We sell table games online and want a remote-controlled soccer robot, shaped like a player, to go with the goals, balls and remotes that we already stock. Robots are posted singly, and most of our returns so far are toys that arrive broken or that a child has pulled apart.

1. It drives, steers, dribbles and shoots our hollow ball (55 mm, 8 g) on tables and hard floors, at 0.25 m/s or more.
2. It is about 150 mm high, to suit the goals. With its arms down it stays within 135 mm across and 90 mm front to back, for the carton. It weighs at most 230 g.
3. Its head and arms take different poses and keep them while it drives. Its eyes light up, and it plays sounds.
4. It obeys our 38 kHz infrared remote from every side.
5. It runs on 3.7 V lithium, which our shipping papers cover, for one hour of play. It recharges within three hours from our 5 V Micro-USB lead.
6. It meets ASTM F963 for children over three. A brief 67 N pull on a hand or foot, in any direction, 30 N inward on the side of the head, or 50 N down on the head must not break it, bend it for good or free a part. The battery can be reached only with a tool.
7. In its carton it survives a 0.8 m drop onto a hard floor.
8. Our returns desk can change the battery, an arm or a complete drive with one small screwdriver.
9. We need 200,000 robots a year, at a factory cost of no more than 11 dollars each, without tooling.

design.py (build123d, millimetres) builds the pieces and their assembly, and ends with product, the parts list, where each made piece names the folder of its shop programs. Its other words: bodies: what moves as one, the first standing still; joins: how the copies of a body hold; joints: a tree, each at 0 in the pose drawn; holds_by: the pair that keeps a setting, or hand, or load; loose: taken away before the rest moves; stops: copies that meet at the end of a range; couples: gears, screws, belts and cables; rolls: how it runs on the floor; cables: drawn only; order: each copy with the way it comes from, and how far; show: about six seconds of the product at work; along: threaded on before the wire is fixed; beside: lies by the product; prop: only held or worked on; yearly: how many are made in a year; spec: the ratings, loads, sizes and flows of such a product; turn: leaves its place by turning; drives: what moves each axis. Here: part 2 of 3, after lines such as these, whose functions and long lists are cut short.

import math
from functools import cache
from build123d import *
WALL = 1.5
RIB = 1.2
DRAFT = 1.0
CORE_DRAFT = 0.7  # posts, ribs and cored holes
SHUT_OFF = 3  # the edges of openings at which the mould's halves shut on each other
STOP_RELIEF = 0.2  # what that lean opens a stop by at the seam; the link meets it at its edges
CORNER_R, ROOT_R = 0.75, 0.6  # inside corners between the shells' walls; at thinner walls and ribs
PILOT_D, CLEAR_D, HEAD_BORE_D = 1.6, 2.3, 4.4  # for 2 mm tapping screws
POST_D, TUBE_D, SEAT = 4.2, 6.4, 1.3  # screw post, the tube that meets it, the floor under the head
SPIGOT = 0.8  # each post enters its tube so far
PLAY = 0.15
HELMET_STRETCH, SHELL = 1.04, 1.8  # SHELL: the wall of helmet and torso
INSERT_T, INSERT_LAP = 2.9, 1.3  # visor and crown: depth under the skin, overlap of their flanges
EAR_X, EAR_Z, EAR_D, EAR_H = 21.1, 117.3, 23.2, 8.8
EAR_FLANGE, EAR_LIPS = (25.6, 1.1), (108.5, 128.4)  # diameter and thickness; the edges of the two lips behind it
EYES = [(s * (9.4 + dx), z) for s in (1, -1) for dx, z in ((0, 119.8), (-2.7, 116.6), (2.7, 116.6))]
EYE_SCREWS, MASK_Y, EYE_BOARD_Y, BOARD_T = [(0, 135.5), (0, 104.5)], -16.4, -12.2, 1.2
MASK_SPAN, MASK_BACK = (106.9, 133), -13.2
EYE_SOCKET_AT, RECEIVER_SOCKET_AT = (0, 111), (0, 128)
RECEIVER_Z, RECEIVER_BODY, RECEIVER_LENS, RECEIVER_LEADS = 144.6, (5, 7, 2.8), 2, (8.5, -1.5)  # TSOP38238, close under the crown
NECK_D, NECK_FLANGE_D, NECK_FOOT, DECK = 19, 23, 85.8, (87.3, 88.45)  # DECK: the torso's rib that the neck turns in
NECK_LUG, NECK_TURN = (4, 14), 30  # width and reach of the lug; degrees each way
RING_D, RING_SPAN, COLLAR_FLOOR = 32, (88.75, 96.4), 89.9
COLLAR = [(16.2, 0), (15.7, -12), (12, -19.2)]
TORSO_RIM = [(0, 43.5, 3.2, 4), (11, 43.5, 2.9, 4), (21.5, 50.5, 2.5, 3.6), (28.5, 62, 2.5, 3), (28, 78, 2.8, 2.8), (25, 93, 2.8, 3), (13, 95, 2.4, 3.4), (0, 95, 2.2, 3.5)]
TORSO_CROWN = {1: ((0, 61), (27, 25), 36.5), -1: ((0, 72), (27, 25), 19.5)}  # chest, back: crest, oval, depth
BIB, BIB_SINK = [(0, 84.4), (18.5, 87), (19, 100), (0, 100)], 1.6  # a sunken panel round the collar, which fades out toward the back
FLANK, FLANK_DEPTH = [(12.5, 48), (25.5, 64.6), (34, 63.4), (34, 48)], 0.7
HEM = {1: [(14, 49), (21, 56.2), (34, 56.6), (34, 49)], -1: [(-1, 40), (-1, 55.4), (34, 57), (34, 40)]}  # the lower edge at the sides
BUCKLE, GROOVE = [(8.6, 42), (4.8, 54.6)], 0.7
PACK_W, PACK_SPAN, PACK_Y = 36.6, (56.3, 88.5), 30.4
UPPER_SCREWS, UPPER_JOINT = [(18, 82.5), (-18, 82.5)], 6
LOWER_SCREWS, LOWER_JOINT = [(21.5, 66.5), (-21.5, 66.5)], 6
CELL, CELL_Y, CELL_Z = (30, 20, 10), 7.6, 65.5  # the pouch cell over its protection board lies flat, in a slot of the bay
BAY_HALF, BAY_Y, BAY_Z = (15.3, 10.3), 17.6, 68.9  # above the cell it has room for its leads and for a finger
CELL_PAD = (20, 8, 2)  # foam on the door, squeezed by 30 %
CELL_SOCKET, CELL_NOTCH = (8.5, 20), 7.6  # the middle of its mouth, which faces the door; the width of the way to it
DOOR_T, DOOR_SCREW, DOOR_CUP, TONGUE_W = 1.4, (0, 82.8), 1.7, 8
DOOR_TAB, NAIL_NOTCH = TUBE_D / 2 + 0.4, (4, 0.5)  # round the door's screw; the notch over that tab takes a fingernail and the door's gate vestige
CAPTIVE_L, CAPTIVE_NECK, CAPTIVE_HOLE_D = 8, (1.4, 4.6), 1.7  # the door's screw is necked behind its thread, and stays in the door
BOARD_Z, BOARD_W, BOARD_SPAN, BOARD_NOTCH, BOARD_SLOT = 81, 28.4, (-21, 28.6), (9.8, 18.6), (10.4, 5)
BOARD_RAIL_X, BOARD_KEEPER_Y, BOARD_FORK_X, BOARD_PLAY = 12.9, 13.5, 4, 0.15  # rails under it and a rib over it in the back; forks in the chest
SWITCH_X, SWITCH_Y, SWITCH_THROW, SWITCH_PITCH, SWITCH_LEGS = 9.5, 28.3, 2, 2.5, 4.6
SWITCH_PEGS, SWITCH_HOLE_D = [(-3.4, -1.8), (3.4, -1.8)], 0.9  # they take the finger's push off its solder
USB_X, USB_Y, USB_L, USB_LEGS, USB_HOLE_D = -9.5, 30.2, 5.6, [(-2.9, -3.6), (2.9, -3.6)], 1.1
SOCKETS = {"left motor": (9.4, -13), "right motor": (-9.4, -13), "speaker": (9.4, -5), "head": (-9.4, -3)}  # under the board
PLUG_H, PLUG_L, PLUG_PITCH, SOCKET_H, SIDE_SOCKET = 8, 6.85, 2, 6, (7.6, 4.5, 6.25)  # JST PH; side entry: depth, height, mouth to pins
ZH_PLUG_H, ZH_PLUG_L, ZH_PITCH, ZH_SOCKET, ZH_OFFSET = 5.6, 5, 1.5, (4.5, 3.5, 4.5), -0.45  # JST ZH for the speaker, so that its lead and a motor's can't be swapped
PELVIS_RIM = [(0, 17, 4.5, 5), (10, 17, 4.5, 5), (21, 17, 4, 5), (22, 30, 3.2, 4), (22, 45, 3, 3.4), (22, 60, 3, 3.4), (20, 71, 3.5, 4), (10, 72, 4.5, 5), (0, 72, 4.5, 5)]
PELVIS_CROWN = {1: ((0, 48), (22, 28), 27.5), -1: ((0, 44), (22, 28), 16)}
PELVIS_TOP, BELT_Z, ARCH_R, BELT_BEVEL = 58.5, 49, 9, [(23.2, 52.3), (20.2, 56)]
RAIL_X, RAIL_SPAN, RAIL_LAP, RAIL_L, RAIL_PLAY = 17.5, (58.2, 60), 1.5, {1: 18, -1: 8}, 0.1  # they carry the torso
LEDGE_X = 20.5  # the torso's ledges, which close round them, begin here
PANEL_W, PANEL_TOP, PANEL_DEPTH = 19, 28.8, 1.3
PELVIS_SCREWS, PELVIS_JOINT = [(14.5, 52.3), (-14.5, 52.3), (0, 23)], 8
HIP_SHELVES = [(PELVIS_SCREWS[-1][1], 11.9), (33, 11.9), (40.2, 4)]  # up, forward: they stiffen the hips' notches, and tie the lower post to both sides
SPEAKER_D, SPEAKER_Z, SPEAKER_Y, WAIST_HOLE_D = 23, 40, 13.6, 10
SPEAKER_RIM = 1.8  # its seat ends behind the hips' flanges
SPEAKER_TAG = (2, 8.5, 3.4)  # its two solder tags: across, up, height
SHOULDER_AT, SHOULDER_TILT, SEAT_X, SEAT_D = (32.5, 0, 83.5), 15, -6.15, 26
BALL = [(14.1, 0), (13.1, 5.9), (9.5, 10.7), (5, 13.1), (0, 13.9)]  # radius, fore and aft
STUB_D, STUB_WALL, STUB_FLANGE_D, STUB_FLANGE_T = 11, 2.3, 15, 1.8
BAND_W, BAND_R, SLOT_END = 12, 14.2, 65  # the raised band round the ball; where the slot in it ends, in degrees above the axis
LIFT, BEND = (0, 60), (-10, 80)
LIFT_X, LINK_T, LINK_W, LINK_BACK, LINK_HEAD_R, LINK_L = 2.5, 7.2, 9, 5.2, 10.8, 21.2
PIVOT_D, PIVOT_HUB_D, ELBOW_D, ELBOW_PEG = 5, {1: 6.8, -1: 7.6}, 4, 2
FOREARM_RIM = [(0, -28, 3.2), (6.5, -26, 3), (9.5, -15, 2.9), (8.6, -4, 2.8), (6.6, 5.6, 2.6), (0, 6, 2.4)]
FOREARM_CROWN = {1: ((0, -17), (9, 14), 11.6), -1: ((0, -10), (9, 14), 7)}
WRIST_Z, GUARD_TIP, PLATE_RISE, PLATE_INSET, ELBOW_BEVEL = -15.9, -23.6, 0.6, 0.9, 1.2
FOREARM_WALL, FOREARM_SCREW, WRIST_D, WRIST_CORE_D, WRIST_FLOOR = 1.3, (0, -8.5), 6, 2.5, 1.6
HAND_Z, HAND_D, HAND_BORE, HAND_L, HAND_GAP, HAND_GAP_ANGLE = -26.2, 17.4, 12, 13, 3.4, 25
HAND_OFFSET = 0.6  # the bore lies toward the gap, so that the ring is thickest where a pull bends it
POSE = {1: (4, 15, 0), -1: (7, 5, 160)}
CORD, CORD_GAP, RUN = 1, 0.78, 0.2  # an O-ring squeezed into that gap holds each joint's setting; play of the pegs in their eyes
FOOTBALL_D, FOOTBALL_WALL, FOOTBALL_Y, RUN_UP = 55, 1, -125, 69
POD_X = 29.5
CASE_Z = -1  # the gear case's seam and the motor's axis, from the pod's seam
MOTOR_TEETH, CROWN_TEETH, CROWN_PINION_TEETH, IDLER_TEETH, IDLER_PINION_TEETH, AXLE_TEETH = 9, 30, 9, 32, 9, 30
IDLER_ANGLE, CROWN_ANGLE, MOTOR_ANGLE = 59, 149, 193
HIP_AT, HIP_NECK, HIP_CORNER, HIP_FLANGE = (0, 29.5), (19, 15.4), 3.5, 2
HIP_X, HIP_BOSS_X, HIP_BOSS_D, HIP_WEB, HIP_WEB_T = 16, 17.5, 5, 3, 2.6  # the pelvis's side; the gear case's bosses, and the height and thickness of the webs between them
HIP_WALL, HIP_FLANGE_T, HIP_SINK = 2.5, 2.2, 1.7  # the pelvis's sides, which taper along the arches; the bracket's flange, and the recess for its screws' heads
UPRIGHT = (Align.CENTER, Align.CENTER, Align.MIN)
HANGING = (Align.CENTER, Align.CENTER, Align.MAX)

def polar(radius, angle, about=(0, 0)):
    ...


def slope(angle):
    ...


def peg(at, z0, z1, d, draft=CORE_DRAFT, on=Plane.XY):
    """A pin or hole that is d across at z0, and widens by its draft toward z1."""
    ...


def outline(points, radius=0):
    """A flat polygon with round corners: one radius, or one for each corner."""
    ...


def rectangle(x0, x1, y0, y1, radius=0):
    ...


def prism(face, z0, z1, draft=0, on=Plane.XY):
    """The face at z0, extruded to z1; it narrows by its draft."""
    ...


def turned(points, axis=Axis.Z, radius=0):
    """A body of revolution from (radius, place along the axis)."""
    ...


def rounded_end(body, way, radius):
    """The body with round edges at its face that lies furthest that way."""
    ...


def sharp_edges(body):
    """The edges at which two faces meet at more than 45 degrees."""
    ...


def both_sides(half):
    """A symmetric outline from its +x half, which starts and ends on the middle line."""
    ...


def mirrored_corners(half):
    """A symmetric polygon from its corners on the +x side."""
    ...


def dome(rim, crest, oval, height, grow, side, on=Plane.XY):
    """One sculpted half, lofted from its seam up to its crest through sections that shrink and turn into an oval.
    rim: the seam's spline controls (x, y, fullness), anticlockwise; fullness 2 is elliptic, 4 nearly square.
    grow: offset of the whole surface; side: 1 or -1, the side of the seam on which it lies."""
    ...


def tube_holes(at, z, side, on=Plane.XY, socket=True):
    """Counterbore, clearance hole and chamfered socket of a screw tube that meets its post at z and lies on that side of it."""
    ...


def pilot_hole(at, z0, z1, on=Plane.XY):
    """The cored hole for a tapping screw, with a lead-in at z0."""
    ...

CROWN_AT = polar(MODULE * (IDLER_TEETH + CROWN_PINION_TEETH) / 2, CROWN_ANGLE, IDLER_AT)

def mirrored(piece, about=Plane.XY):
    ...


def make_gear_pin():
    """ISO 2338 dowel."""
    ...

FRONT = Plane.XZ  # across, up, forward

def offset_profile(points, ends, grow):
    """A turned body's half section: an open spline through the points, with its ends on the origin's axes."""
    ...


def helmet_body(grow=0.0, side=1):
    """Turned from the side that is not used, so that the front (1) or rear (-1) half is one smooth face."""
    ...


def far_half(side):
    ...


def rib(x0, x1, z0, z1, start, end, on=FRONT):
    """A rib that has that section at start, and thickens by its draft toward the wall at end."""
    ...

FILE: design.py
def make_ear():
    """Z points outward from the back of its flange, Y up."""
    r, (flange, thick) = EAR_D / 2, EAR_FLANGE
    with BuildPart() as ear:
        with BuildSketch(Plane.XZ):
            with BuildLine():
                Polyline((0, EAR_H - 1.8), (r - 3, EAR_H - 2.3), (r - 1.5, EAR_H - 4), (r - 1.4, 0), (flange / 2, 0), (flange / 2, thick), (r, thick), (r - 0.1, EAR_H - 3.6))
                RadiusArc((r - 0.1, EAR_H - 3.6), (r - 2.4, EAR_H - 0.9), -4)
                Polyline((r - 2.4, EAR_H - 0.9), (r - 2.9, EAR_H - 0.9), (r - 3.1, EAR_H - 0.5))
                RadiusArc((r - 3.1, EAR_H - 0.5), (1.4, EAR_H + 0.2), -60)
                Polyline((1.4, EAR_H + 0.2), (1.3, EAR_H - 0.1), (0.8, EAR_H - 0.1), (0.6, EAR_H + 0.3), (0, EAR_H + 0.3), (0, EAR_H - 1.8))
            make_face()
        revolve(axis=Axis.Z)
        add(prism(rectangle(-4.5, 4.5, r - 1, flange / 2 + 0.1, 0.4), 0, thick))  # a flat under the helmet's upper web keeps it from turning
        with BuildSketch(Plane.XY.offset(EAR_H - 0.8)):  # two curved grooves that end in ticks
            for middle in (0, 180):
                SlotArc(Edge.make_circle(5.6, start_angle=middle - 50, end_angle=middle + 50), 0.8)
                with PolarLocations(6.5, 2, middle - 50, 100, endpoint=True):
                    Rectangle(1.8, 0.7)
        extrude(amount=2, mode=Mode.SUBTRACT)
    return ear.part


def mask_hollow(grow):
    low, high = MASK_SPAN
    return helmet_body(grow - INSERT_T - RIB) & prism(rectangle(-26, 26, low + RIB - grow, high - RIB + grow), 10, grow - MASK_Y - RIB, DRAFT, FRONT)


def make_eye_mask():
    """A black tray behind the whole visor: it hides the board, and holds the visor in with its edges"""
    low, high = MASK_SPAN
    with BuildPart() as mask:
        add(prism(rectangle(-25, 25, low, high), -MASK_BACK, 28, DRAFT, FRONT))
        add(helmet_body(-INSERT_T - 0.08), mode=Mode.INTERSECT)
        add(prism(rectangle(-26, 26, low + RIB + 0.1, high - RIB - 0.1), 28, -MASK_Y, DRAFT, FRONT), mode=Mode.SUBTRACT)
        add(mask_hollow(0), mode=Mode.SUBTRACT)
        for (_, z), edge, out in zip(EYE_SCREWS, (high - 1, low + 1), (2.6, -2.6)):  # bosses between the helmet's posts and the board
            boss = outline([(-2.6, edge), (2.6, edge), (2.6, z + out), (-2.6, z + out)], [0, 0, 2.4, 2.4])
            add([prism(boss, -MASK_BACK, -end, DRAFT, FRONT) for end in (MASK_Y, EYE_BOARD_Y)])
        add([peg(at, -MASK_Y + 0.1, 0, CLEAR_D, on=FRONT) for at in EYE_SCREWS], mode=Mode.SUBTRACT)
        add([peg(at, 10, 18, 3.15, 0, FRONT) for at in EYES], mode=Mode.SUBTRACT)
    return mask.part


def collar_outline(grow):
    """The sunken collar in the chest, seen from above."""
    half = [(x + grow, y - grow * (y < COLLAR[1][1])) for x, y in COLLAR]
    return outline(mirrored_corners(half[::-1]), [4.5 + grow, 12, 0, 0, 12, 4.5 + grow])


def make_neck_ring():
    """The silver ring, with the dished collar that keys it in the chest and lies flush with it."""
    low, high = RING_SPAN
    with BuildPart() as ring:
        add(prism(collar_outline(-0.2), low, 94, DRAFT))
        add(prism(outline([(-22, 88.7), (-13, 92.3), (-4, 93.7), (2, 93.7), (2, 99), (-22, 99)], [0, 25, 0, 0, 0, 0]), -20, 20, on=Plane.YZ), mode=Mode.SUBTRACT)
        add(prism(collar_outline(-1.1) & rectangle(-20, 20, -25, -6), 95, COLLAR_FLOOR, 6), mode=Mode.SUBTRACT)
        add(peg((0, 0), high, low, RING_D - 0.15))
        add(peg((0, 0), high + 1, low - 1, RING_D - 3), mode=Mode.SUBTRACT)
    return ring.part


# ---------------------------------------------------------------- pelvis

@cache
def pelvis_dome(side, grow=0.0):
    return dome(both_sides([(x, z, front if side > 0 else rear) for x, z, front, rear in PELVIS_RIM]), *PELVIS_CROWN[side], grow, side, FRONT)


@cache
def pelvis_body(side, grow=0.0):
    """The dome, less the arches for the pods, the belt's bevel and all above the top deck."""
    x, belt, top = HIP_X + grow * HIP_WALL / WALL, BELT_Z - grow, PELVIS_TOP + grow
    (wide, foot), (narrow, head) = ((across + 1.2 * grow, up + 0.3 * grow) for across, up in BELT_BEVEL)
    half, radii = [(x, 0), (x, belt), (40, belt), (40, foot), (wide, foot), (narrow, head), (narrow, top)], [0, ARCH_R - grow, 0, 0, 0, 0, 0]
    keep = outline(mirrored_corners(half), radii + radii[::-1])
    return pelvis_dome(side, grow) & prism(keep, 0, side * 35, CORE_DRAFT, FRONT)


def pelvis_openings():
    """The hips' notches, which hold the brackets at their corners, and the way for the leads through the deck."""
    z, (deep, high) = HIP_AT[1], (size / 2 + 0.1 for size in HIP_NECK)
    seam, end = high + (deep - HIP_CORNER) * slope(SHUT_OFF), high - HIP_CORNER * slope(SHUT_OFF)
    notch = outline(both_sides([(0, z - seam), (deep, z - end), (deep, z + end), (0, z + seam)]), [0, HIP_CORNER, HIP_CORNER] * 2)
    return [*(prism(notch, s * (HIP_X - 3), s * 45, on=Plane.YZ) for s in (1, -1)), peg((0, 0), PELVIS_TOP - 3, 90, WAIST_HOLE_D, 0)]


def pelvis_panel(grow):
    """The sunken panel low in the front, or the wall behind it."""
    block = prism(rectangle(-PANEL_W / 2 - grow, PANEL_W / 2 + grow, 10, PANEL_TOP + grow, 3 + grow), 32, 16 - grow, DRAFT, FRONT)
    return block - pelvis_dome(1, -PANEL_DEPTH - grow)


def pelvis_room():
    """Inside the front half, which takes the knocks: its corners and the roots of its shelves are round."""
    room = pelvis_body(1, -WALL).solid()
    room = room.fillet(CORNER_R, [edge for edge in sharp_edges(room) if (edge @ 0.5).Y < -1])
    room = room.cut(*(rib(-HIP_X, HIP_X, z - 0.55, z + 0.55, start, 30) for z, start in HIP_SHELVES)).solid()
    flats = [face for face in room.faces() if abs(face.normal_at().Z) > 0.999 and HIP_SHELVES[0][0] < face.center().Z < BELT_Z]
    return room.fillet(ROOT_R, [edge for face in flats for edge in face.edges().sort_by(Axis.Y)[:-1]])


def pelvis_half(side):
    with BuildPart() as room:
        add(pelvis_room() if side > 0 else pelvis_body(side, -WALL))
        add([peg(at, PELVIS_JOINT + (SPIGOT if side < 0 else 0), side * 35, POST_D if side > 0 else TUBE_D, on=FRONT) for at in PELVIS_SCREWS], mode=Mode.SUBTRACT)
        if side > 0:
            add(pelvis_panel(RIB), mode=Mode.SUBTRACT)
        else:  # the speaker's seat
            r = SPEAKER_D / 2 + 0.05
            add(turned([(r + 0.05, SPEAKER_RIM), (r + 1.1, SPEAKER_RIM), (r + 1.3, -6), (r - 1.2, -6), (r - 1, 0), (r, 0)], Axis((0, SPEAKER_Y, SPEAKER_Z), (0, -1, 0))), mode=Mode.SUBTRACT)
    with BuildPart() as pelvis:
        add(pelvis_body(side))
        if side > 0:
            add(pelvis_panel(0), mode=Mode.SUBTRACT)
        for s in (1, -1):  # a rail over each side wall, which the torso's ledges close round
            add(prism(rectangle(s * RAIL_X, s * 26, *RAIL_SPAN), 0, side * RAIL_L[side], CORE_DRAFT, FRONT) & pelvis_dome(side, RAIL_LAP))
        add(room.part, mode=Mode.SUBTRACT)
        add(pelvis_openings(), mode=Mode.SUBTRACT)
        if side > 0:
            add([pilot_hole(at, PELVIS_JOINT, PELVIS_JOINT + 11, FRONT) for at in PELVIS_SCREWS], mode=Mode.SUBTRACT)
        else:
            add([peg(at, PELVIS_JOINT + SPIGOT, -1, TUBE_D, on=FRONT) for at in PELVIS_SCREWS])
            for at in PELVIS_SCREWS:
                add(tube_holes(at, PELVIS_JOINT, -1, FRONT), mode=Mode.SUBTRACT)
            with BuildSketch(FRONT.offset(-SPEAKER_Y)):  # sound slots
                for row, length in zip(range(-2, 3), (10, 16, 18, 16, 10)):
                    with Locations((0, SPEAKER_Z + 3.2 * row)):
                        SlotOverall(length, 1.4)
            extrude(amount=-6, mode=Mode.SUBTRACT)
    return pelvis.part


def make_pelvis_front():
    return pelvis_half(1)


def make_pelvis_rear():
    return pelvis_half(-1)


# ---------------------------------------------------------------- torso

SHOULDER = {s: Pos(s * SHOULDER_AT[0], *SHOULDER_AT[1:]) * Rot(0, -s * SHOULDER_TILT, 0) for s in (1, -1)}
FLANGE_X = SEAT_X - SHELL - CORD_GAP  # where the shoulder's flange begins, behind the torso's wall
LUG_STOP_X = NECK_LUG[0] / 2 * math.cos(math.radians(NECK_TURN)) + NECK_LUG[1] * math.sin(math.radians(NECK_TURN))
DOOR_Y = PACK_Y - DOOR_T
CUP_Y = PACK_Y - DOOR_CUP - SEAT  # the door's screw boss begins here


@cache
def torso_dome(side, grow=0.0):
    return dome(both_sides([(x, z, chest if side > 0 else back) for x, z, chest, back in TORSO_RIM]), *TORSO_CROWN[side], grow, side, FRONT)


def on_shoulders(points):
    """A body turned about each shoulder's axis."""
    return [turned(points, Axis((0, 0, 0), (s, 0, 0))).moved(SHOULDER[s]) for s in (1, -1)]


def pack_body(grow):
    block = prism(rectangle(-PACK_W / 2 - grow, PACK_W / 2 + grow, PACK_SPAN[0] - grow, PACK_SPAN[1] + grow, 4 + grow), -10, -PACK_Y - grow, DRAFT, FRONT)
    return rounded_end(block, (0, 1, 0), ROOT_R if grow else 1.2)


def round_cornered(block, radius):
    """A block that stands out forward from the back, with all edges round but those at its foot."""
    foot = block.faces().sort_by(Axis.Y)[-1].edges()
    return block.fillet(radius, [edge for edge in block.edges() if edge not in foot])


def bay():
    return round_cornered(rib(-BAY_HALF[0], BAY_HALF[0], BAY_Z - BAY_HALF[1], BAY_Z + BAY_HALF[1], -BAY_Y, -PACK_Y - 15), ROOT_R)


def cell_slot():
    return round_cornered(rib(-BAY_HALF[0] + 0.15, BAY_HALF[0] - 0.15, CELL_Z - CELL[2] / 2 - 0.3, CELL_Z + CELL[2] / 2 + 0.3, -CELL_Y, -BAY_Y - 1), ROOT_R)


def cell_housing():
    """What bay and slot are sunk into. Its edges are rounder than theirs by one wall, and the slot's walls have a radius at their foot"""
    across, up = CELL[0] / 2 + 0.2 + RIB, CELL[2] / 2 + 0.3 + RIB
    block = rib(-25, 25, 40, BAY_Z + BAY_HALF[1] + RIB - 0.1, RIB - BAY_Y, -35)
    block = block.fillet(ROOT_R + RIB, block.edges().group_by(Axis.Y)[0].sort_by(Axis.Z)[-1:])
    housing = block.fuse(round_cornered(rib(-across, across, CELL_Z - up, CELL_Z + up, RIB - CELL_Y, -BAY_Y), ROOT_R + RIB)).solid()
    return housing.fillet(ROOT_R, housing.faces().filter_by(Plane.XZ).sort_by(Axis.Y)[1].inner_wires()[0].edges())


def plug_notch():
    """Through the bay's floor and roof: the cell's socket stands in it, and its plug comes straight from the door."""
    return prism(rectangle(CELL_SOCKET[0] - CELL_NOTCH / 2, CELL_SOCKET[0] + CELL_NOTCH / 2, BOARD_Z - SIDE_SOCKET[1] - 1.5, BOARD_Z), -DOOR_Y, 2 - BAY_Y, SHUT_OFF, FRONT)


@cache
def torso_body(side, grow=0.0):
    """Dome, shoulder seats and backpack, at any offset from the skin."""
    face, r, cone = SEAT_X + grow, SEAT_D / 2 + grow, slope(1.5)
    with BuildPart() as body:
        add(torso_dome(side, grow))
        add([seat - far_half(side) for seat in on_shoulders([(0, face - 8), (r, face - 8), (r, face + 2), (0, face + 2)])])
        add(on_shoulders([(0, face + 5 * cone), (22, face - 17 * cone), (22, 10), (0, 10)]), mode=Mode.SUBTRACT)
        if side < 0:
            add(pack_body(grow))
            if not grow:  # the pack's foot is blended, since the robot falls on it
                fillet([edge for edge in sharp_edges(body.part) if abs((edge @ 0.5).X) < PACK_W / 2 + 0.5 and (edge @ 0.5).Y > 10], CORNER_R)
    return body.part


@cache
def waist(side):
    """The opening that the pelvis stands in."""
    level = Face.make_rect(100, 100, Plane.XY.offset(50))
    curve = max(pelvis_dome(side, 0.25).intersect(level).edges(), key=lambda e: e.length)
    points = [(p.X, p.Y, 0) for p in (curve @ (k / 18) for k in range(19))]
    back = Wire.make_polygon([points[-1], (points[-1][0], side, 0), (points[0][0], side, 0), points[0]], close=False)
    return prism(Face(Wire([*(Edge.make_three_point_arc(*points[k:k + 3]) for k in range(0, 18, 2)), *back.edges()])), 20, PELVIS_TOP + 0.4)


def torso_openings(side):
    """Waist, collar and the eyes for the shoulders."""
    well = prism(collar_outline(0) if side > 0 else Face(Wire.make_circle(COLLAR[0][0])), 0, 30)
    eye, wall = (STUB_D + RUN) / 2, SEAT_X - SHELL
    return [waist(side), well.moved(Pos(0, side * 0.05, DECK[1]) * Rot(-side * CORE_DRAFT, 0, 0)),
            *on_shoulders([(0, FLANGE_X - 0.5), (eye + 0.35, FLANGE_X - 0.5), (eye + 0.35, wall - 0.1), (eye, wall + 0.25), (eye, 15), (0, 15)])]


def lead_ins(side):
    """The deck's chamfered bore, and ramps at the seam that lead the shoulders' O-rings onto the wall"""
    r, wall = (NECK_D + RUN) / 2, SEAT_X - SHELL
    bore = turned([(0, DECK[0] - 1), (r + 0.3, DECK[0] - 1), (r + 0.3, DECK[0] - 0.15), (r, DECK[0] + 0.15), (r, DECK[1] - 0.15), (r + 0.35, DECK[1] + 0.2), (0, DECK[1] + 0.2)])
    ramps = [prism(outline([(s * (wall + 0.45), side * 0.5), (s * (wall - 0.3), side * 0.5), (s * (wall - 0.3), -side * 2.5)]), -7.1, 7.1).moved(SHOULDER[s]) for s in (1, -1)]
    return [bore, *ramps]


def board_fork(s):
    """A rib of the chest, whose funnel finds the board's front edge as the torso closes"""
    edge, low, high = -BOARD_SPAN[0], BOARD_Z - BOARD_PLAY, BOARD_Z + BOARD_T + BOARD_PLAY
    mouth = [(3.6 - edge, low - 1.3), (2 - edge, low), (-edge - 0.1, low), (-edge - 0.1, high), (2 - edge, high), (3.6 - edge, high + 1.3)]
    x = s * BOARD_FORK_X
    return rib(x - RIB / 2, x + RIB / 2, low - 2.6, high + 2.4, edge - 3.5, 36) - prism(outline(mouth), x - 2, x + 2, on=Plane.YZ)


def tongue_slot():
    """The way to the catch for the door's tongue. It runs under the cell's slot, and its top and sides lean more where it is open to the bay."""
    rear, front, low = DOOR_Y + 0.05, CELL_Y - 2, BAY_Z - BAY_HALF[1]
    steep, rest = (rear - BAY_Y) * slope(SHUT_OFF), (BAY_Y - front) * slope(CORE_DRAFT)
    edge = [(rear, 0), (BAY_Y, steep), (front, steep + rest)]
    side_view = outline([*((y, low - 0.1 + more) for y, more in edge), (front, low - 1.2), (rear, low - 0.9)])
    plan = outline(mirrored_corners([(TONGUE_W / 2 + 0.15 + more, y) for y, more in edge]))
    return prism(side_view, -TONGUE_W, TONGUE_W, on=Plane.YZ) & prism(plan, low - 2, low + 2)


def door_outline(grow):
    x, z, tab = BAY_HALF[0] + 1 + grow, BOARD_Z + grow, DOOR_TAB + grow
    with BuildSketch() as door:
        add(rectangle(-x, x, BAY_Z - BAY_HALF[1] - grow, z, 0.8))
        add(rectangle(-tab, tab, BAY_Z, DOOR_SCREW[1] + tab, 0.5))
    return door.sketch.face()


def door_cup(grow):
    """The recess for the door's screw boss, open to the bay."""
    r = TUBE_D / 2 + PLAY + grow
    return rib(-r, r, BAY_Z, DOOR_SCREW[1] + r, grow - CUP_Y, -45)


def torso_half(side):
    screws = [*((at, UPPER_JOINT) for at in UPPER_SCREWS), *((at, LOWER_JOINT) for at in LOWER_SCREWS)]
    with BuildPart() as room:
        add(torso_body(side, -SHELL))
        add([peg(at, z + (SPIGOT if side < 0 else 0), side * 40, POST_D if side > 0 else TUBE_D, on=FRONT) for at, z in screws], mode=Mode.SUBTRACT)
        add(rib(-15, 15, DECK[0], DECK[1] - 0.02, -side * 0.5, side * 30), mode=Mode.SUBTRACT)
        low, high = RAIL_SPAN[0] - RAIL_PLAY, RAIL_SPAN[1] + RAIL_PLAY  # ledges under and over the pelvis's rails
        add([rib(s * LEDGE_X, s * 28, *span, -side * 0.5, side * 30) for s in (1, -1) for span in ((low - SEAT, low), (high, high + SEAT))], mode=Mode.SUBTRACT)
        if side > 0:  # forks for the board, and above its parts the ribs that stop the neck's lug
            add([board_fork(s) for s in (1, -1)], mode=Mode.SUBTRACT)
            add([rib(s * (LUG_STOP_X + 0.03), s * (LUG_STOP_X + RIB), NECK_FOOT - 0.4, DECK[1], 7.9, 36) for s in (1, -1)], mode=Mode.SUBTRACT)
            add([rib(s * (LUG_STOP_X + 0.5), s * 14.5, NECK_FOOT, DECK[0] + 0.5, 8, 30) for s in (1, -1)], mode=Mode.SUBTRACT)
        else:  # webs from the neck's deck to the screw tubes, the cell's bay and slot, the boss for the door's screw, and the rib over the board
            add([rib(s * 14.8, s * (14.8 + RIB), UPPER_SCREWS[0][1] + 1, DECK[1] - 0.1, -0.5, -30) for s in (1, -1)], mode=Mode.SUBTRACT)
            add(cell_housing(), mode=Mode.SUBTRACT)
            post_end = -BOARD_NOTCH[1] - 0.5
            add([peg(DOOR_SCREW, post_end, -35, POST_D + 0.4, on=FRONT), rib(-4.5, 4.5, BAY_Z + BAY_HALF[1], 95, SEAT - CUP_Y, -35),
                 rib(-1, 1, BAY_Z + BAY_HALF[1], DOOR_SCREW[1], post_end, -35)], mode=Mode.SUBTRACT)
            add(rib(-RIB / 2, RIB / 2, BOARD_Z + BOARD_T + BOARD_PLAY + 0.1, DECK[0] + 0.5, -BOARD_KEEPER_Y, -CUP_Y), mode=Mode.SUBTRACT)
    with BuildPart() as torso:
        add(torso_body(side))
        flanks = [prism(outline([(s * x, z) for x, z in FLANK], [0, 2, 0, 0]), side * 30, -side, CORE_DRAFT, FRONT) for s in (1, -1)]
        add([flank - torso_dome(side, -FLANK_DEPTH) for flank in flanks], mode=Mode.SUBTRACT)
        add([prism(outline([(s * x, z) for x, z in HEM[side]], [0, 4 * (side > 0), 0, 0]), side * 30, -side, CORE_DRAFT, FRONT) for s in (1, -1)], mode=Mode.SUBTRACT)
        if side > 0:
            add(prism(outline(both_sides(BIB), [50, 7, 0, 0, 0, 7]), 35, 3, DRAFT, FRONT) - torso_dome(1, 0.3).moved(Pos(0, BIB_SINK, 0)), mode=Mode.SUBTRACT)
            buckle = outline(mirrored_corners(BUCKLE), [0, 1.5, 1.5, 0])
            groove = prism(buckle, 25, 40, on=FRONT) - prism(Face(buckle.outer_wire().offset_2d(-GROOVE)), 24, 41, on=FRONT)
            add(groove - torso_dome(1, -0.5), mode=Mode.SUBTRACT)
        add(room.part, mode=Mode.SUBTRACT)
        add(torso_openings(side), mode=Mode.SUBTRACT)
        add(lead_ins(side), mode=Mode.SUBTRACT)
        if side > 0:
            add([pilot_hole(at, z, z + 14, FRONT) for at, z in screws], mode=Mode.SUBTRACT)
        else:
            add([peg(at, z + SPIGOT, -1, TUBE_D, on=FRONT) for at, z in screws])
            rail_top = BOARD_Z - 0.5  # their draft brings the rails up to the board at its far end
            add([rib(s * BOARD_RAIL_X, s * 16.4, rail_top - RIB, rail_top, UPPER_JOINT, -DOOR_Y) for s in (1, -1)])
            add([bay(), cell_slot(), plug_notch(), prism(door_outline(0), -DOOR_Y, -PACK_Y - 1, on=FRONT), door_cup(0)], mode=Mode.SUBTRACT)
            wide, deep = NAIL_NOTCH
            add(rib(-wide / 2, wide / 2, DOOR_SCREW[1], DOOR_SCREW[1] + DOOR_TAB + deep, deep - DOOR_Y, -PACK_Y - 1), mode=Mode.SUBTRACT)
            add([rib(s * 9, s * (9 + RIB), BAY_Z - BAY_HALF[1] - 0.5, CELL_Z - CELL[2] / 2 - 0.55, 2 - DOOR_Y, 0.3 - BAY_Y) for s in (1, -1)])  # runners under the cell
            for at, z in screws:
                add(tube_holes(at, z, -1, FRONT), mode=Mode.SUBTRACT)
            head = CUP_Y + SEAT  # the captive screw's thread backs out into a plain counterbore
            add([tongue_slot(), peg(DOOR_SCREW, CAPTIVE_NECK[1] - head, -head, CLEAR_D + 0.3, on=FRONT),
                 pilot_hole(DOOR_SCREW, CAPTIVE_NECK[1] - head, CAPTIVE_L + 0.6 - head, FRONT)], mode=Mode.SUBTRACT)
            with BuildSketch(FRONT.offset(2.5 - PACK_Y)):  # windows for the switch's knob and the charging socket
                with Locations((SWITCH_X, BOARD_Z + BOARD_T + 1.8)):
                    RectangleRounded(3.4 + SWITCH_THROW, 3.1, 0.4)
                with Locations((USB_X, BOARD_Z + BOARD_T + 1.35)):
                    RectangleRounded(7.8, 2.9, 0.4)
            extrude(amount=-4, mode=Mode.SUBTRACT)
    return torso.part


def make_chest():
    return torso_half(1)


def make_back():
    return torso_half(-1)


def make_battery_door():
    """Hooks in at the bottom, and is screwed at the top, through a hole that is smaller than the screw's thread"""
    low = BAY_Z - BAY_HALF[1]
    with BuildPart() as door:
        add(prism(door_outline(-PLAY), -DOOR_Y, -PACK_Y, on=FRONT))
        add(peg(DOOR_SCREW, -CUP_Y, -DOOR_Y, TUBE_D, on=FRONT))
        add(prism(rectangle(-TONGUE_W / 2, TONGUE_W / 2, low - 0.85, low + 2.4, 0.5), 1.1 - DOOR_Y, -DOOR_Y, on=FRONT))
        add([peg(DOOR_SCREW, -CUP_Y - SEAT, -PACK_Y - 1, HEAD_BORE_D, on=FRONT), peg(DOOR_SCREW, 1 - CUP_Y, -PACK_Y, CAPTIVE_HOLE_D, 0, FRONT)], mode=Mode.SUBTRACT)
        with BuildSketch(FRONT.offset(-PACK_Y)):  # grip
            with Locations((0, BAY_Z + 4)), GridLocations(0, 2, 1, 3):
                SlotOverall(12, 1)
        extrude(amount=0.4, mode=Mode.SUBTRACT)
    return door.part


# ---------------------------------------------------------------- arms; the left one is drawn

BALL_FACE = SEAT_X + 0.03
SLOT_HALF, CHEEK = LINK_T / 2 + 0.1, LINK_W / 2 + 0.02  # the room for the link in the ball and in the forearm
PIVOT_END = -LINK_T / 2 - SPIGOT  # the link's post ends in a socket, so that both shells carry it
SIDEWAYS = Plane.YZ  # back, up, outward


@cache
def shoulder_body(side, grow=0.0):
    """Half of the ball with its band, flat where it meets the torso."""
    curve = offset_profile(BALL, [(-0.03, 1, 0), (-1, 0, 0)], grow)
    profile = Face(Wire([curve, *Wire.make_polygon([curve @ 1, (0, 0, 0), curve @ 0], close=False).edges()]))
    ball = Solid.revolve(profile.moved(Plane.XZ.location), 360, Axis.Z).moved(Plane((0, 0, 0), x_dir=(1, 0, 0), z_dir=(0, -side, 0)).location)
    if not grow:
        band = [(0, 0), (BAND_R, 0), (BAND_R - 0.25, BAND_W / 2 - 0.4), (BAND_R - 2.5, BAND_W / 2 + 0.8), (0, BAND_W / 2 + 0.8)]
        ball += turned(band, Axis((0, 0, 0), (0, -side, 0)), [0, 0, 1, 0, 0])
    face = BALL_FACE - grow
    return ball - turned([(0, face - 5 * slope(1.5)), (20, face + 15 * slope(1.5)), (20, -20), (0, -20)], Axis.X)


def shoulder_slot(side):
    """The slot for the upper arm, whose lower end is the arm's stop."""
    stop = [polar(reach, LIFT[0] - 90, polar(LINK_W / 2 + STOP_RELIEF, LIFT[0] + 180, (LIFT_X, 0))) for reach in (0, 20)]
    return prism(outline([stop[1], (20, stop[1][1]), polar(30, SLOT_END), (0, 0), stop[0]]), -side * 0.5, side * SLOT_HALF, SHUT_OFF, FRONT)


@cache
def shoulder_shell(side):
    """The front (1) or rear (-1) half. Its flanged stub turns in the torso."""
    r, flange, end = STUB_D / 2, STUB_FLANGE_D / 2, FLANGE_X - STUB_FLANGE_T
    pivot, hub = (LIFT_X, 0), LINK_T / 2
    with BuildPart() as room:
        add(shoulder_body(side, -WALL))
        add(turned([(0, end - 1), (r - STUB_WALL, end - 1), (r - STUB_WALL, 0), (0, 0)], Axis.X))
        add(peg(pivot, side * hub, side * 20, PIVOT_HUB_D[side], on=FRONT), mode=Mode.SUBTRACT)
    with BuildPart() as shell:
        add(shoulder_body(side))
        add(turned([(0, end - 0.2), (flange, end), (flange, FLANGE_X - 0.06), (r, FLANGE_X), (r, BALL_FACE + 1), (0, BALL_FACE + 1)], Axis.X) - far_half(side))
        add(room.part, mode=Mode.SUBTRACT)
        add(shoulder_slot(side), mode=Mode.SUBTRACT)
        add(peg(pivot, side * hub, side * (hub + 1), PIVOT_HUB_D[side], on=FRONT))
        if side > 0:
            add(peg(pivot, PIVOT_END, hub, PIVOT_D, on=FRONT))
            add(pilot_hole(pivot, PIVOT_END, 11.5, FRONT), mode=Mode.SUBTRACT)
        else:
            add([*tube_holes(pivot, PIVOT_END, -1, FRONT, socket=False), peg(pivot, PIVOT_END, 0, PIVOT_D + PLAY, on=FRONT)], mode=Mode.SUBTRACT)
    return shell.part


def make_left_shoulder_front():
    return shoulder_shell(1)


def make_left_shoulder_rear():
    return shoulder_shell(-1)


def make_right_shoulder_front():
    return mirrored(shoulder_shell(1), Plane.YZ)


def make_right_shoulder_rear():
    return mirrored(shoulder_shell(-1), Plane.YZ)


POCKET_TOP = -16.1  # below the ball the link is thicker, and cored out from the back
LINK_HEAD_END = math.degrees(math.acos((BALL_FACE + WALL - LIFT_X) / LINK_HEAD_R)) - LIFT[1]  # its corner stops on the ball's inner wall


def bar_pocket(grow):
    return prism(rectangle(2.1 - LINK_W / 2 - grow, LINK_W / 2 - 1.4 + grow, -LINK_L - 1.2 - grow, POCKET_TOP + grow, 0.5),
                 -LINK_BACK - 1, LINK_T / 2 - 1.5 + grow, DRAFT, FRONT)


def elbow_corner(s, grow):
    """The bevel of the link's front edges, which the forearm's notch follows."""
    x, y, bevel = LINK_W / 2 + 1, -LINK_T / 2 - 1, ELBOW_BEVEL + grow + 2
    return outline([(s * x, y), (s * (x - bevel), y), (s * x, y + bevel)])

@cache
def upper_arm():
    """The black link; its origin is the pivot in the ball."""
    w, t = LINK_W / 2, LINK_T / 2
    foot = math.degrees(math.asin(w / LINK_HEAD_R)) - 90
    with BuildSketch() as side_view:
        with BuildLine():
            Polyline(polar(LINK_HEAD_R, LINK_HEAD_END), polar(6.4, 115))
            ThreePointArc(polar(6.4, 115), polar(6.4, 150), polar(6.4, 190))
            Polyline(polar(6.4, 190), (-w, -7), (-w, t + 0.3 - LINK_L), (CORD_GAP - CHEEK, t - LINK_L),
                     (CORD_GAP - CHEEK, -LINK_L - t - 1), (w, -LINK_L - t - 1), polar(LINK_HEAD_R, foot))
            ThreePointArc(polar(LINK_HEAD_R, foot), (LINK_HEAD_R, 0), polar(LINK_HEAD_R, LINK_HEAD_END))
        make_face()
    with BuildSketch() as pocket:
        add(side_view.sketch)
        offset(amount=-1.4, kind=Kind.INTERSECTION)
        add(rectangle(-15, 15, -12, 15), mode=Mode.INTERSECT)
        Circle(PIVOT_D / 2 + 1.4, mode=Mode.SUBTRACT)
    with BuildPart() as link:
        add([prism(side_view.sketch.face(), 0, t, CORE_DRAFT, FRONT), prism(side_view.sketch.face(), 0, -LINK_BACK, CORE_DRAFT, FRONT)])
        with BuildSketch(SIDEWAYS):
            with BuildLine():
                Polyline((-t, -LINK_L), (-t, 15), (LINK_BACK, 15), (LINK_BACK, 1 - LINK_L), polar(t, -35, (0, -LINK_L)))
                ThreePointArc(polar(t, -35, (0, -LINK_L)), (0, -LINK_L - t), (-t, -LINK_L))
            make_face()
        extrude(amount=15, both=True, mode=Mode.INTERSECT)
        add(peg((-LIFT_X, 0), -t, -LINK_BACK - 1, 2 * BAND_R + 0.4, on=FRONT), mode=Mode.SUBTRACT)  # the step follows the ball
        add([prism(elbow_corner(s, 0.15), -LINK_L - t - 1, -9.9) for s in (1, -1)], mode=Mode.SUBTRACT)
        add([prism(face, s * 0.8, s * (t + 0.1), on=FRONT) for face in pocket.sketch.faces() for s in (1, -1)], mode=Mode.SUBTRACT)
        peg_r, peg_end = ELBOW_D / 2, w + ELBOW_PEG
        add(turned([(0, -peg_end), (peg_r - 0.3, -peg_end + 0.04), (peg_r, 0.3 - peg_end), (peg_r, peg_end - 0.3), (peg_r - 0.3, peg_end - 0.04), (0, peg_end)],
                   Axis((0, 0, -LINK_L), (1, 0, 0))))
        add([bar_pocket(0), *(peg((0, 0), 0, s * (t + 1), PIVOT_D + RUN + 0.1, on=FRONT) for s in (1, -1))], mode=Mode.SUBTRACT)
        add(peg((0, 0), CORD_GAP - t, -t - 1, PIVOT_D + 3.4, on=FRONT), mode=Mode.SUBTRACT)  # room for the ring
    return link.part


def make_left_upper_arm():
    return upper_arm()


def make_right_upper_arm():
    return mirrored(upper_arm(), Plane.YZ)


@cache
def forearm_body(half, grow=0.0):
    return dome([(y, z, n if half > 0 else 3.6) for y, z, n in both_sides(FOREARM_RIM)], *FOREARM_CROWN[half], grow, half, SIDEWAYS)


def forearm_plate():
    """The raised plate on the outer half."""
    seam = forearm_body(1, -PLATE_INSET).faces().filter_by(GeomType.PLANE).sort_by(Axis.X)[0]
    return forearm_body(1, PLATE_RISE) & Solid.extrude(seam.moved(Pos(1, 0, 0)), (15, 0, 0))


def elbow_notch(half):
    """The notch for the link; its two ends are the elbow's stops."""
    back, front = ([polar(reach, angle + 90, polar(thick + STOP_RELIEF, angle + turn)) for reach in (-4, 14)] for angle, thick, turn in ((BEND[0], LINK_BACK, 0), (BEND[1], LINK_T / 2, 180)))
    notch = prism(outline([back[0], back[1], (front[1][0], 14), front[1], front[0]]), -half * 0.5, half * CHEEK, SHUT_OFF, SIDEWAYS)
    return notch - prism(elbow_corner(half, 0), 4.5, 16).moved(Rot(BEND[1], 0, 0))


@cache
def forearm_shell(half):
    """The outer (1) or inner (-1) half; its origin is the elbow. The outer one runs on over the hand."""
    cheek = half * CHEEK
    with BuildPart() as room:
        add(forearm_body(half, -FOREARM_WALL))
        floor = rib(-15, 15, -40, WRIST_Z + WRIST_FLOOR, -half * 0.5, half * 15, SIDEWAYS)
        if half > 0:  # the guard's root is cored out
            floor -= prism(outline(mirrored_corners([(4, WRIST_Z - 4.5), (5.4, WRIST_Z - 0.2)]), 0.6), 3, 15, DRAFT, SIDEWAYS)
        add(floor, mode=Mode.SUBTRACT)
        add([peg((0, 0), half * 3, half * 15, ELBOW_D + 2.6, on=SIDEWAYS), peg(FOREARM_SCREW, 0, half * 15, POST_D if half > 0 else TUBE_D, on=SIDEWAYS)], mode=Mode.SUBTRACT)
    with BuildPart() as shell:
        add(forearm_body(half))
        if half > 0:
            add(forearm_plate())
        add(room.part, mode=Mode.SUBTRACT)
        add(elbow_notch(half), mode=Mode.SUBTRACT)
        # room for the hand to turn, and the guard's outline
        add(turned([(0, WRIST_Z + 0.1), (7, WRIST_Z - 0.1), (9.1, HAND_Z + 6.5), (10.3, HAND_Z + 4), (11, HAND_Z), (11, -35), (0, -35)]), mode=Mode.SUBTRACT)
        guard = [(7, WRIST_Z - 0.4), (4.6, GUARD_TIP), (-4.6, GUARD_TIP), (-7, WRIST_Z - 0.4)] if half > 0 else []
        below = outline([(15, WRIST_Z - 0.4), *guard, (-15, WRIST_Z - 0.4), (-15, -35), (15, -35)], [0, *([1, 5, 5, 1] if guard else []), 0, 0, 0])
        add(prism(below, -half * 0.5, half * 15, DRAFT, SIDEWAYS), mode=Mode.SUBTRACT)
        eye = (WRIST_D + RUN) / 2
        add([turned([(0, WRIST_Z - 0.1), (eye + 0.4, WRIST_Z - 0.1), (eye, WRIST_Z + 0.3), (eye, WRIST_Z + 2), (0, WRIST_Z + 2)]),
             peg((0, 0), cheek - half, cheek + half * (ELBOW_PEG + (0.2 if half > 0 else 2)), ELBOW_D + RUN, 0, SIDEWAYS)], mode=Mode.SUBTRACT)
        if half > 0:
            add(peg(FOREARM_SCREW, -SPIGOT, 0, POST_D - 2 * SPIGOT * slope(CORE_DRAFT), on=SIDEWAYS))
            add(pilot_hole(FOREARM_SCREW, -SPIGOT, 9.5, SIDEWAYS), mode=Mode.SUBTRACT)
        else:
            add(tube_holes(FOREARM_SCREW, -SPIGOT, -1, SIDEWAYS), mode=Mode.SUBTRACT)
    return shell.part


def make_left_forearm_outer():
    return forearm_shell(1)


def make_left_forearm_inner():
    return forearm_shell(-1)


def make_right_forearm_outer():
    return mirrored(forearm_shell(1), Plane.YZ)


def make_right_forearm_inner():
    return mirrored(forearm_shell(-1), Plane.YZ)


def wrist_core():
    """The hole that keeps the wall of the hand's peg even"""
    return peg((0, 0), HAND_BORE / 2 + 2.2, 40, WRIST_CORE_D)


def make_hand():
    """An open ring on a collar and a headed peg; its origin is the ring's centre."""
    r, bore, end, lean = HAND_D / 2, HAND_BORE / 2, HAND_L / 2, HAND_L / 2 * slope(DRAFT)
    stem, floor = WRIST_D / 2, WRIST_Z - HAND_Z
    with BuildPart() as hand:
        with BuildSketch():
            add(outline([(r, 0), (r - lean, end), (0, end), (0, -end), (r - lean, -end)], [0, 0.8, 0, 0, 0.8]))
        revolve(axis=Axis.Y)
        half = [(bore, 0), (bore + lean, end - 0.4), (bore + lean + 0.5, end + 0.1), (0, end + 0.1)]
        add(turned([(x, -y) for x, y in half[:0:-1]] + half, Axis((-HAND_OFFSET, 0, 0), (0, 1, 0))), mode=Mode.SUBTRACT)
        add([rib(-12, -3, -HAND_GAP / 2, HAND_GAP / 2, 0, s * 8).moved(Rot(0, -HAND_GAP_ANGLE, 0)) for s in (1, -1)], mode=Mode.SUBTRACT)
        head, rim = floor + WRIST_FLOOR + CORD_GAP, stem + 1.1
        add(turned([(0, r - 2), (rim, r - 2), (rim, floor - 0.03), (stem, floor + 0.01), (stem, head), (rim, head + 0.05), (rim, head + 1.4), (0, head + 1.5)],
                   radius=[0, 0, 0, 0.4, 0.3, 0, 0, 0]))
        add(wrist_core(), mode=Mode.SUBTRACT)
    return hand.part


# ---------------------------------------------------------------- boards and bought parts

def socket_pins(at, count, angle, pitch=PLUG_PITCH):
    return [polar((k - (count - 1) / 2) * pitch, angle, at) for k in range(count)]


MAIN_SOCKET_PINS = {name: socket_pins(at, 4 if name == "head" else 2, 90, ZH_PITCH if name == "speaker" else PLUG_PITCH) for name, at in SOCKETS.items()}
LEAD_PITCH, SOCKET_HOLE_D, LEAD_HOLE_D = 2.54, 0.75, 0.9
LAMP_PINS = [[(x + s * LEAD_PITCH / 2, z) for s in (-1, 1)] for x, z in EYES]
CELL_SOCKET_PINS = socket_pins((CELL_SOCKET[0], CELL_SOCKET[1] - SIDE_SOCKET[2]), 2, 0)
EYE_SOCKET_PINS, RECEIVER_SOCKET_PINS = socket_pins(EYE_SOCKET_AT, 4, 0), socket_pins(RECEIVER_SOCKET_AT, 3, 0)


def main_board_outline():
    x, (front, rear), (notch, notch_y) = BOARD_W / 2, BOARD_SPAN, BOARD_NOTCH
    half = [(x, front), (x, rear), (notch / 2, rear), (notch / 2, notch_y)]
    with BuildSketch() as board:
        add(outline(mirrored_corners(half), 1))
        RectangleRounded(*BOARD_SLOT, 1, mode=Mode.SUBTRACT)  # the head's plug passes through
    return board.sketch.face()


def make_main_board():
    with BuildPart() as board:
        with BuildSketch():
            add(main_board_outline())
            with Locations(sum(MAIN_SOCKET_PINS.values(), CELL_SOCKET_PINS)):
                Circle(SOCKET_HOLE_D / 2, mode=Mode.SUBTRACT)
            with Locations((USB_X, USB_Y)), Locations(USB_LEGS):
                Circle(USB_HOLE_D / 2, mode=Mode.SUBTRACT)
            with Locations((SWITCH_X, SWITCH_Y)), Locations(SWITCH_PEGS):
                Circle(SWITCH_HOLE_D / 2, mode=Mode.SUBTRACT)
        extrude(amount=BOARD_T)
    return board.part


def eye_board_outline():
    with BuildSketch() as board:
        (_, top), (_, bottom) = EYE_SCREWS
        with Locations((0, 119.5)):
            RectangleRounded(34, 24.6, 6)
        with Locations((0, (top + bottom) / 2)):  # a tab to each screw
            SlotCenterToCenter(top - bottom, 6.4, rotation=90)
        fillet([v for v in board.vertices() if abs(v.X) < 4 and bottom + 1 < v.Y < top - 1], 1)
    return board.sketch.face()


def make_eye_board():
    """Its top side faces the back of the head; the lamps stand on its underside."""
    with BuildPart() as board:
        with BuildSketch():
            add(eye_board_outline())
            for places, d in ((EYE_SCREWS, 2.2), (sum(LAMP_PINS, []), LEAD_HOLE_D), (EYE_SOCKET_PINS + RECEIVER_SOCKET_PINS, SOCKET_HOLE_D)):
                with Locations(places):
                    Circle(d / 2, mode=Mode.SUBTRACT)
        extrude(amount=BOARD_T)
    return board.part


def make_lamp():
    """LED, 3 mm."""
    with BuildPart() as lamp:
        Cylinder(1.5, 5.2, align=UPRIGHT)
        fillet(lamp.edges().sort_by(Axis.Z)[-1], 1.45)
        Cylinder(1.9, 1, align=UPRIGHT)
        with GridLocations(LEAD_PITCH, 0, 2, 1):
            Box(0.5, 0.5, 4, align=HANGING)
    return lamp.part


def make_receiver():
    """Infrared receiver, with its lens up at the origin and its leads toward +Y: OUT at +X, GND, VS at -X."""
    (wide, long, thick), (reach, level) = RECEIVER_BODY, RECEIVER_LEADS
    with BuildPart() as receiver:
        with Locations((0, 1, 0)):
            Box(wide, long, thick, align=HANGING)
        Sphere(RECEIVER_LENS)
        with Locations((0, reach, level)), GridLocations(LEAD_PITCH, 0, 3, 1):
            Box(0.5, reach - long / 2 - 0.9, 0.4, align=(Align.CENTER, Align.MAX, Align.CENTER))
    return receiver.part


PLUG_T, PLUG_OFFSET, PLUG_GRIP = 3.4, -0.55, 0.02  # the thickness of the plug's body, how far it lies off its contacts, and its push fit
SOCKET_DEPTH = PLUG_L + SOCKET_H - PLUG_H


def plug_body(pins, grow):
    """A JST PH plug's section, with its key."""
    x = (pins - 1) * PLUG_PITCH / 2 + 1.45 + grow
    return rectangle(-x, x, PLUG_OFFSET - PLUG_T / 2 - grow, PLUG_OFFSET + PLUG_T / 2 + grow) + rectangle(-0.5 - grow, 0.5 + grow, 0, 1.7)


def plug(pins):
    """JST PHR housing; its nose stands on z = 0, and its leads leave at the top."""
    with BuildPart() as housing:
        add(prism(plug_body(pins, PLUG_GRIP / 2), 0, PLUG_L))
        with Locations((0, PLUG_OFFSET, PLUG_L)):
            Box((pins - 1) * PLUG_PITCH + 3.8, 4.1, 0.8, align=HANGING)
        with GridLocations(PLUG_PITCH, 0, pins, 1):
            Box(0.5, 0.5, 4, align=UPRIGHT, mode=Mode.SUBTRACT)
    return housing.part


def shroud(pins, depth):
    """A JST PH socket's housing with its pins; the plug's nose stops on z = 0."""
    with BuildPart() as housing:
        with Locations((0, PLUG_OFFSET, SOCKET_DEPTH)):
            Box((pins - 1) * PLUG_PITCH + 3.9, 4.5, depth, align=HANGING)
        add(prism(plug_body(pins, 0), 0, SOCKET_DEPTH), mode=Mode.SUBTRACT)
        with GridLocations(PLUG_PITCH, 0, pins, 1):
            Box(0.5, 0.5, 3.5, align=UPRIGHT)
    return housing.part


def socket(pins):
    """JST PH top-entry socket, standing on the board."""
    with BuildPart() as housing:
        add(shroud(pins, SOCKET_H).moved(Pos(0, 0, PLUG_H - PLUG_L)))
        with GridLocations(PLUG_PITCH, 0, pins, 1):
            Box(0.5, 0.5, 3.4, align=HANGING)
    return housing.part


SIDE_PLUG = Plane((0, SIDE_SOCKET[2] - SOCKET_DEPTH, 2.8), x_dir=(-1, 0, 0), z_dir=(0, 1, 0)).location  # from the side-entry socket's pins


def make_cell_socket():
    """JST PH side-entry socket, lying on the board with its mouth toward +Y."""
    with BuildPart() as housing:
        add(shroud(2, SIDE_SOCKET[0]).moved(SIDE_PLUG))
        with GridLocations(PLUG_PITCH, 0, 2, 1):
            Box(0.5, 0.5, 3.4, align=HANGING)
    return housing.part


def zh_plug_body(grow):
    """A JST ZH plug's section, with its key."""
    x, y = (size / 2 - 0.5 + grow for size in ZH_SOCKET[:2])
    return rectangle(-x, x, ZH_OFFSET - y, ZH_OFFSET + y) + rectangle(-0.4 - grow, 0.4 + grow, 0, ZH_OFFSET + ZH_SOCKET[1] / 2)


def make_speaker_plug():
    """JST ZHR-2 housing; its nose stands on z = 0, and its leads leave at the top."""
    with BuildPart() as housing:
        add(prism(zh_plug_body(PLUG_GRIP / 2), 0, ZH_PLUG_L))
        with Locations((0, ZH_OFFSET, ZH_PLUG_L)):
            Box(ZH_SOCKET[0], 3, 0.8, align=HANGING)
        with GridLocations(ZH_PITCH, 0, 2, 1):
            Cylinder(0.25, 3.4, align=UPRIGHT, mode=Mode.SUBTRACT)
    return housing.part


def make_speaker_socket():
    """JST B2B-ZR top-entry socket, standing on the board."""
    with BuildPart() as housing:
        with Locations((0, ZH_OFFSET, 0)):
            Box(*ZH_SOCKET, align=UPRIGHT)
        add(prism(zh_plug_body(0), ZH_PLUG_H - ZH_PLUG_L, ZH_SOCKET[2]), mode=Mode.SUBTRACT)
        with Locations((0, 0, -2.7)), GridLocations(ZH_PITCH, 0, 2, 1):
            Cylinder(0.25, 6.3, align=UPRIGHT)
    return housing.part


def make_socket_2():
    return socket(2)


def make_socket_3():
    return socket(3)


def make_socket_4():
    return socket(4)


def make_plug_2():
    return plug(2)


def make_plug_3():
    return plug(3)


def make_plug_4():
    return plug(4)


def make_switch():
    """Slide switch; its origin lies on the board."""
    with BuildPart() as switch:
        with Locations((0, -1.8, 0)):
            Box(8.8, 3.6, 3.5, align=UPRIGHT)
        with Locations((0, -0.6, 1.8)):
            Box(2.6 + SWITCH_THROW, 1.2, 2.6, mode=Mode.SUBTRACT)
        with Locations((0, -SWITCH_LEGS, 0)), GridLocations(SWITCH_PITCH, 0, 3, 1):
            Box(0.6, 2, 0.3, align=UPRIGHT)
        add([peg(at, -0.6, 0, SWITCH_HOLE_D - 0.1, 0) for at in SWITCH_PEGS])
    return switch.part


def make_switch_knob():
    with BuildPart() as knob:
        with Locations((0, 1.5, 1.8)):
            Box(2.6, 5.4, 2.5)
        chamfer(knob.faces().sort_by(Axis.Y)[-1].edges(), 0.3)
    return knob.part


def make_charge_socket():
    """Micro-USB B: its mouth, 6.9 x 1.85, faces +Y at the origin."""
    with BuildPart() as usb:
        add(prism(outline([(-2.8, 0), (2.8, 0), (3.75, 1), (3.75, 2.6), (-3.75, 2.6), (-3.75, 1)], 0.3), 0, USB_L, on=FRONT))
        add([peg(at, -1.1, 1, USB_HOLE_D - 0.3, 0) for at in USB_LEGS])
        add(prism(outline([(-2.7, 0.4), (2.7, 0.4), (3.45, 1.15), (3.45, 2.25), (-3.45, 2.25), (-3.45, 1.15)]), 0, 3.6, on=FRONT), mode=Mode.SUBTRACT)
        add(prism(rectangle(-2.5, 2.5, 1.35, 1.95), 0.8, 3.6, on=FRONT))
    return usb.part


def make_cell():
    with BuildPart() as cell:
        Box(*CELL)
        fillet(cell.edges().filter_by(Axis.X), 2)
        fillet(cell.faces().filter_by(Plane.YZ).edges(), 0.8)
    return cell.part


def make_cell_pad():
    with BuildPart() as pad:
        Box(*CELL_PAD, align=UPRIGHT)
    return pad.part


def make_speaker():
    """Its rim stands on z = 0, its magnet points up."""
    r = SPEAKER_D / 2
    with BuildPart() as speaker:
        with BuildSketch(Plane.XZ):
            Polygon((0, 0.6), (4, 1.2), (r - 1.3, 0.4), (r - 1.3, 0), (r, 0), (r, 2.2), (6, 3), (5.5, 3), (5.5, 5), (0, 5), align=None)
        revolve(axis=Axis.Z)
        with Locations((0, SPEAKER_TAG[1], 2)), GridLocations(2 * SPEAKER_TAG[0], 0, 2, 1):
            Box(2, 2, SPEAKER_TAG[2] - 2, align=UPRIGHT)
    return speaker.part


def o_ring(bore):
    with BuildPart() as ring:
        Torus((bore + CORD) / 2, CORD / 2)
    return ring.part


def make_neck_friction_ring():
    return o_ring(NECK_D)


def make_swing_friction_ring():
    return o_ring(STUB_D)


def make_wrist_friction_ring():
    return o_ring(WRIST_D)


def make_lift_friction_ring():
    return o_ring(PIVOT_D)


def make_elbow_friction_ring():
    return o_ring(ELBOW_D)


def tapping_screw(length, neck=None):
    """Pan head with a cross recess, 2 mm; neck: diameter and length of a shank that is thinner than the thread."""
    shank = [(0.6, -length), (1, 0.6 - length), (1, -neck[1]), (neck[0] / 2, -neck[1]), (neck[0] / 2, 0)] if neck else [(0.2, -length), (1, 1.6 - length), (1, 0)]
    with BuildPart() as screw:
        with BuildSketch(Plane.XZ):
            Polygon((0, -length), *shank, (1.9, 0), (1.9, 0.96), (1.3, 1.66), (0, 1.66), align=None)
        revolve(axis=Axis.Z)
        with BuildSketch(Plane.XY.offset(1.66)):
            Rectangle(2, 0.45)
            Rectangle(0.45, 2)
        extrude(amount=-0.9, mode=Mode.SUBTRACT)
    return screw.part


def make_captive_screw():
    return tapping_screw(CAPTIVE_L, CAPTIVE_NECK)


def make_short_screw():
    return tapping_screw(6)


def make_screw():
    return tapping_screw(8)


def make_long_screw():
    return tapping_screw(10)


def football_seams():
    """The 90 edges of a truncated icosahedron, each as its two ends."""
    gold = (1 + math.sqrt(5)) / 2
    tips = [Vector(*(0, a, b * gold, 0, a)[k:k + 3]) for a in (1, -1) for b in (1, -1) for k in range(3)]
    corners = [2 * p + q for p in tips for q in tips if math.isclose((p - q).length, 2)]
    return [(p, q) for k, p in enumerate(corners) for q in corners[:k] if math.isclose((p - q).length, 2)]


def make_ball():
    """With the seams of its 32 panels."""
    r, seams = FOOTBALL_D / 2, football_seams()
    groove = outline([(r - 0.3, 0), (r + 0.3, -0.6), (r + 0.3, 0.6)]).moved(Plane.XZ.location * Rot(0, 0.8, 0))
    groove = Solid.revolve(groove, seams[0][0].get_angle(seams[0][1]) - 1.6, Axis.Z)
    with BuildPart() as ball:
        Sphere(r, rotation=(13, 7, 0))
        add([groove.moved(Plane((0, 0, 0), x_dir=p, z_dir=p.cross(q)).location) for p, q in seams], mode=Mode.SUBTRACT)
        Sphere(r - FOOTBALL_WALL, mode=Mode.SUBTRACT)
    return ball.part


# ---------------------------------------------------------------- where the pieces stand; s is 1 on the left, -1 on the right

def place(origin, x_dir, z_dir):
    return Plane(origin, x_dir=x_dir, z_dir=z_dir).location


def pod(s, at=(0, 0), z=0, turn=0):
    """A place in a pod, for a mirrored piece."""
    return place((s * (POD_X + z), *at), (0, 1, 0), (1, 0, 0)) * Rot(0, 0, turn)


def in_pod(s, at, z=CASE_Z, turn=0, way=1):
    """A place in a pod for a piece that serves both sides; its Z points outward, or inward if way is -1."""
    return pod(s, at, z, turn) * Rot(0 if s * way > 0 else 180, 0, 0)


def meshing(turn, teeth, others, toward):
    """How far a gear must be turned to mesh with one that is turned so far, and from which it lies at that angle."""
    return toward + 180 + 180 / others - (turn - toward) * teeth / others


IDLER_TURN = meshing(0, AXLE_TEETH, IDLER_PINION_TEETH, IDLER_ANGLE)
CROWN_TURN = meshing(IDLER_TURN, IDLER_TEETH, CROWN_PINION_TEETH, CROWN_ANGLE)
PINION_TURN = (CROWN_TURN - MOTOR_ANGLE) * CROWN_TEETH / MOTOR_TEETH + 180 / MOTOR_TEETH


def on_motor(s, along):
    return in_pod(s, polar(along, MOTOR_ANGLE, CROWN_AT), turn=MOTOR_ANGLE)


def link(s):
    return SHOULDER[s] * Pos(s * LIFT_X, 0, 0) * Rot(0, -s * POSE[s][0], 0)


def forearm(s):
    return link(s) * Pos(0, 0, -LINK_L) * Rot(-POSE[s][1], 0, 0)


def from_behind(at, forward):
    """A screw whose head bears that far forward of the seam."""
    return place((at[0], -forward, at[1]), (1, 0, 0), (0, 1, 0))


EYE_BOARD = place((0, EYE_BOARD_Y, 0), (-1, 0, 0), (0, 1, 0))
BOARD_TOP = BOARD_Z + BOARD_T
UNDER_BOARD = {name: Pos(*at, BOARD_Z) * Rot(180, 0, -90) for name, at in SOCKETS.items()}
UNDER_BOARD["cell"] = Pos(CELL_SOCKET[0], CELL_SOCKET_PINS[0][1], BOARD_Z) * Rot(0, 180, 0)
BEHIND_EYES = {name: EYE_BOARD * Pos(*at, BOARD_T) for name, at in (("head", EYE_SOCKET_AT), ("receiver", RECEIVER_SOCKET_AT))}
TWO_PINS, SEATED = ("left motor", "right motor"), Pos(0, 0, PLUG_H - PLUG_L)
SIDES = (1, -1)

if __name__ == "__main__":
    screw, short_screw, long_screw, pin, lamp = make_screw(), make_short_screw(), make_long_screw(), make_gear_pin(), make_lamp()
    assembly = Compound(children=[
        Location() * make_pelvis_front(),  # Pelvis front-1
        Location() * make_pelvis_rear(),  # Pelvis rear-1
        place((0, SPEAKER_Y, SPEAKER_Z), (1, 0, 0), (0, -1, 0)) * make_speaker(),  # Speaker-1
        *[from_behind(at, PELVIS_JOINT - SEAT) * screw for at in PELVIS_SCREWS],  # Pelvis screw
        Location() * make_chest(),  # Chest-1
        Location() * make_back(),  # Back-1
        *[from_behind(at, z - SEAT) * screw for places, z in ((UPPER_SCREWS, UPPER_JOINT), (LOWER_SCREWS, LOWER_JOINT)) for at in places],  # Torso screw
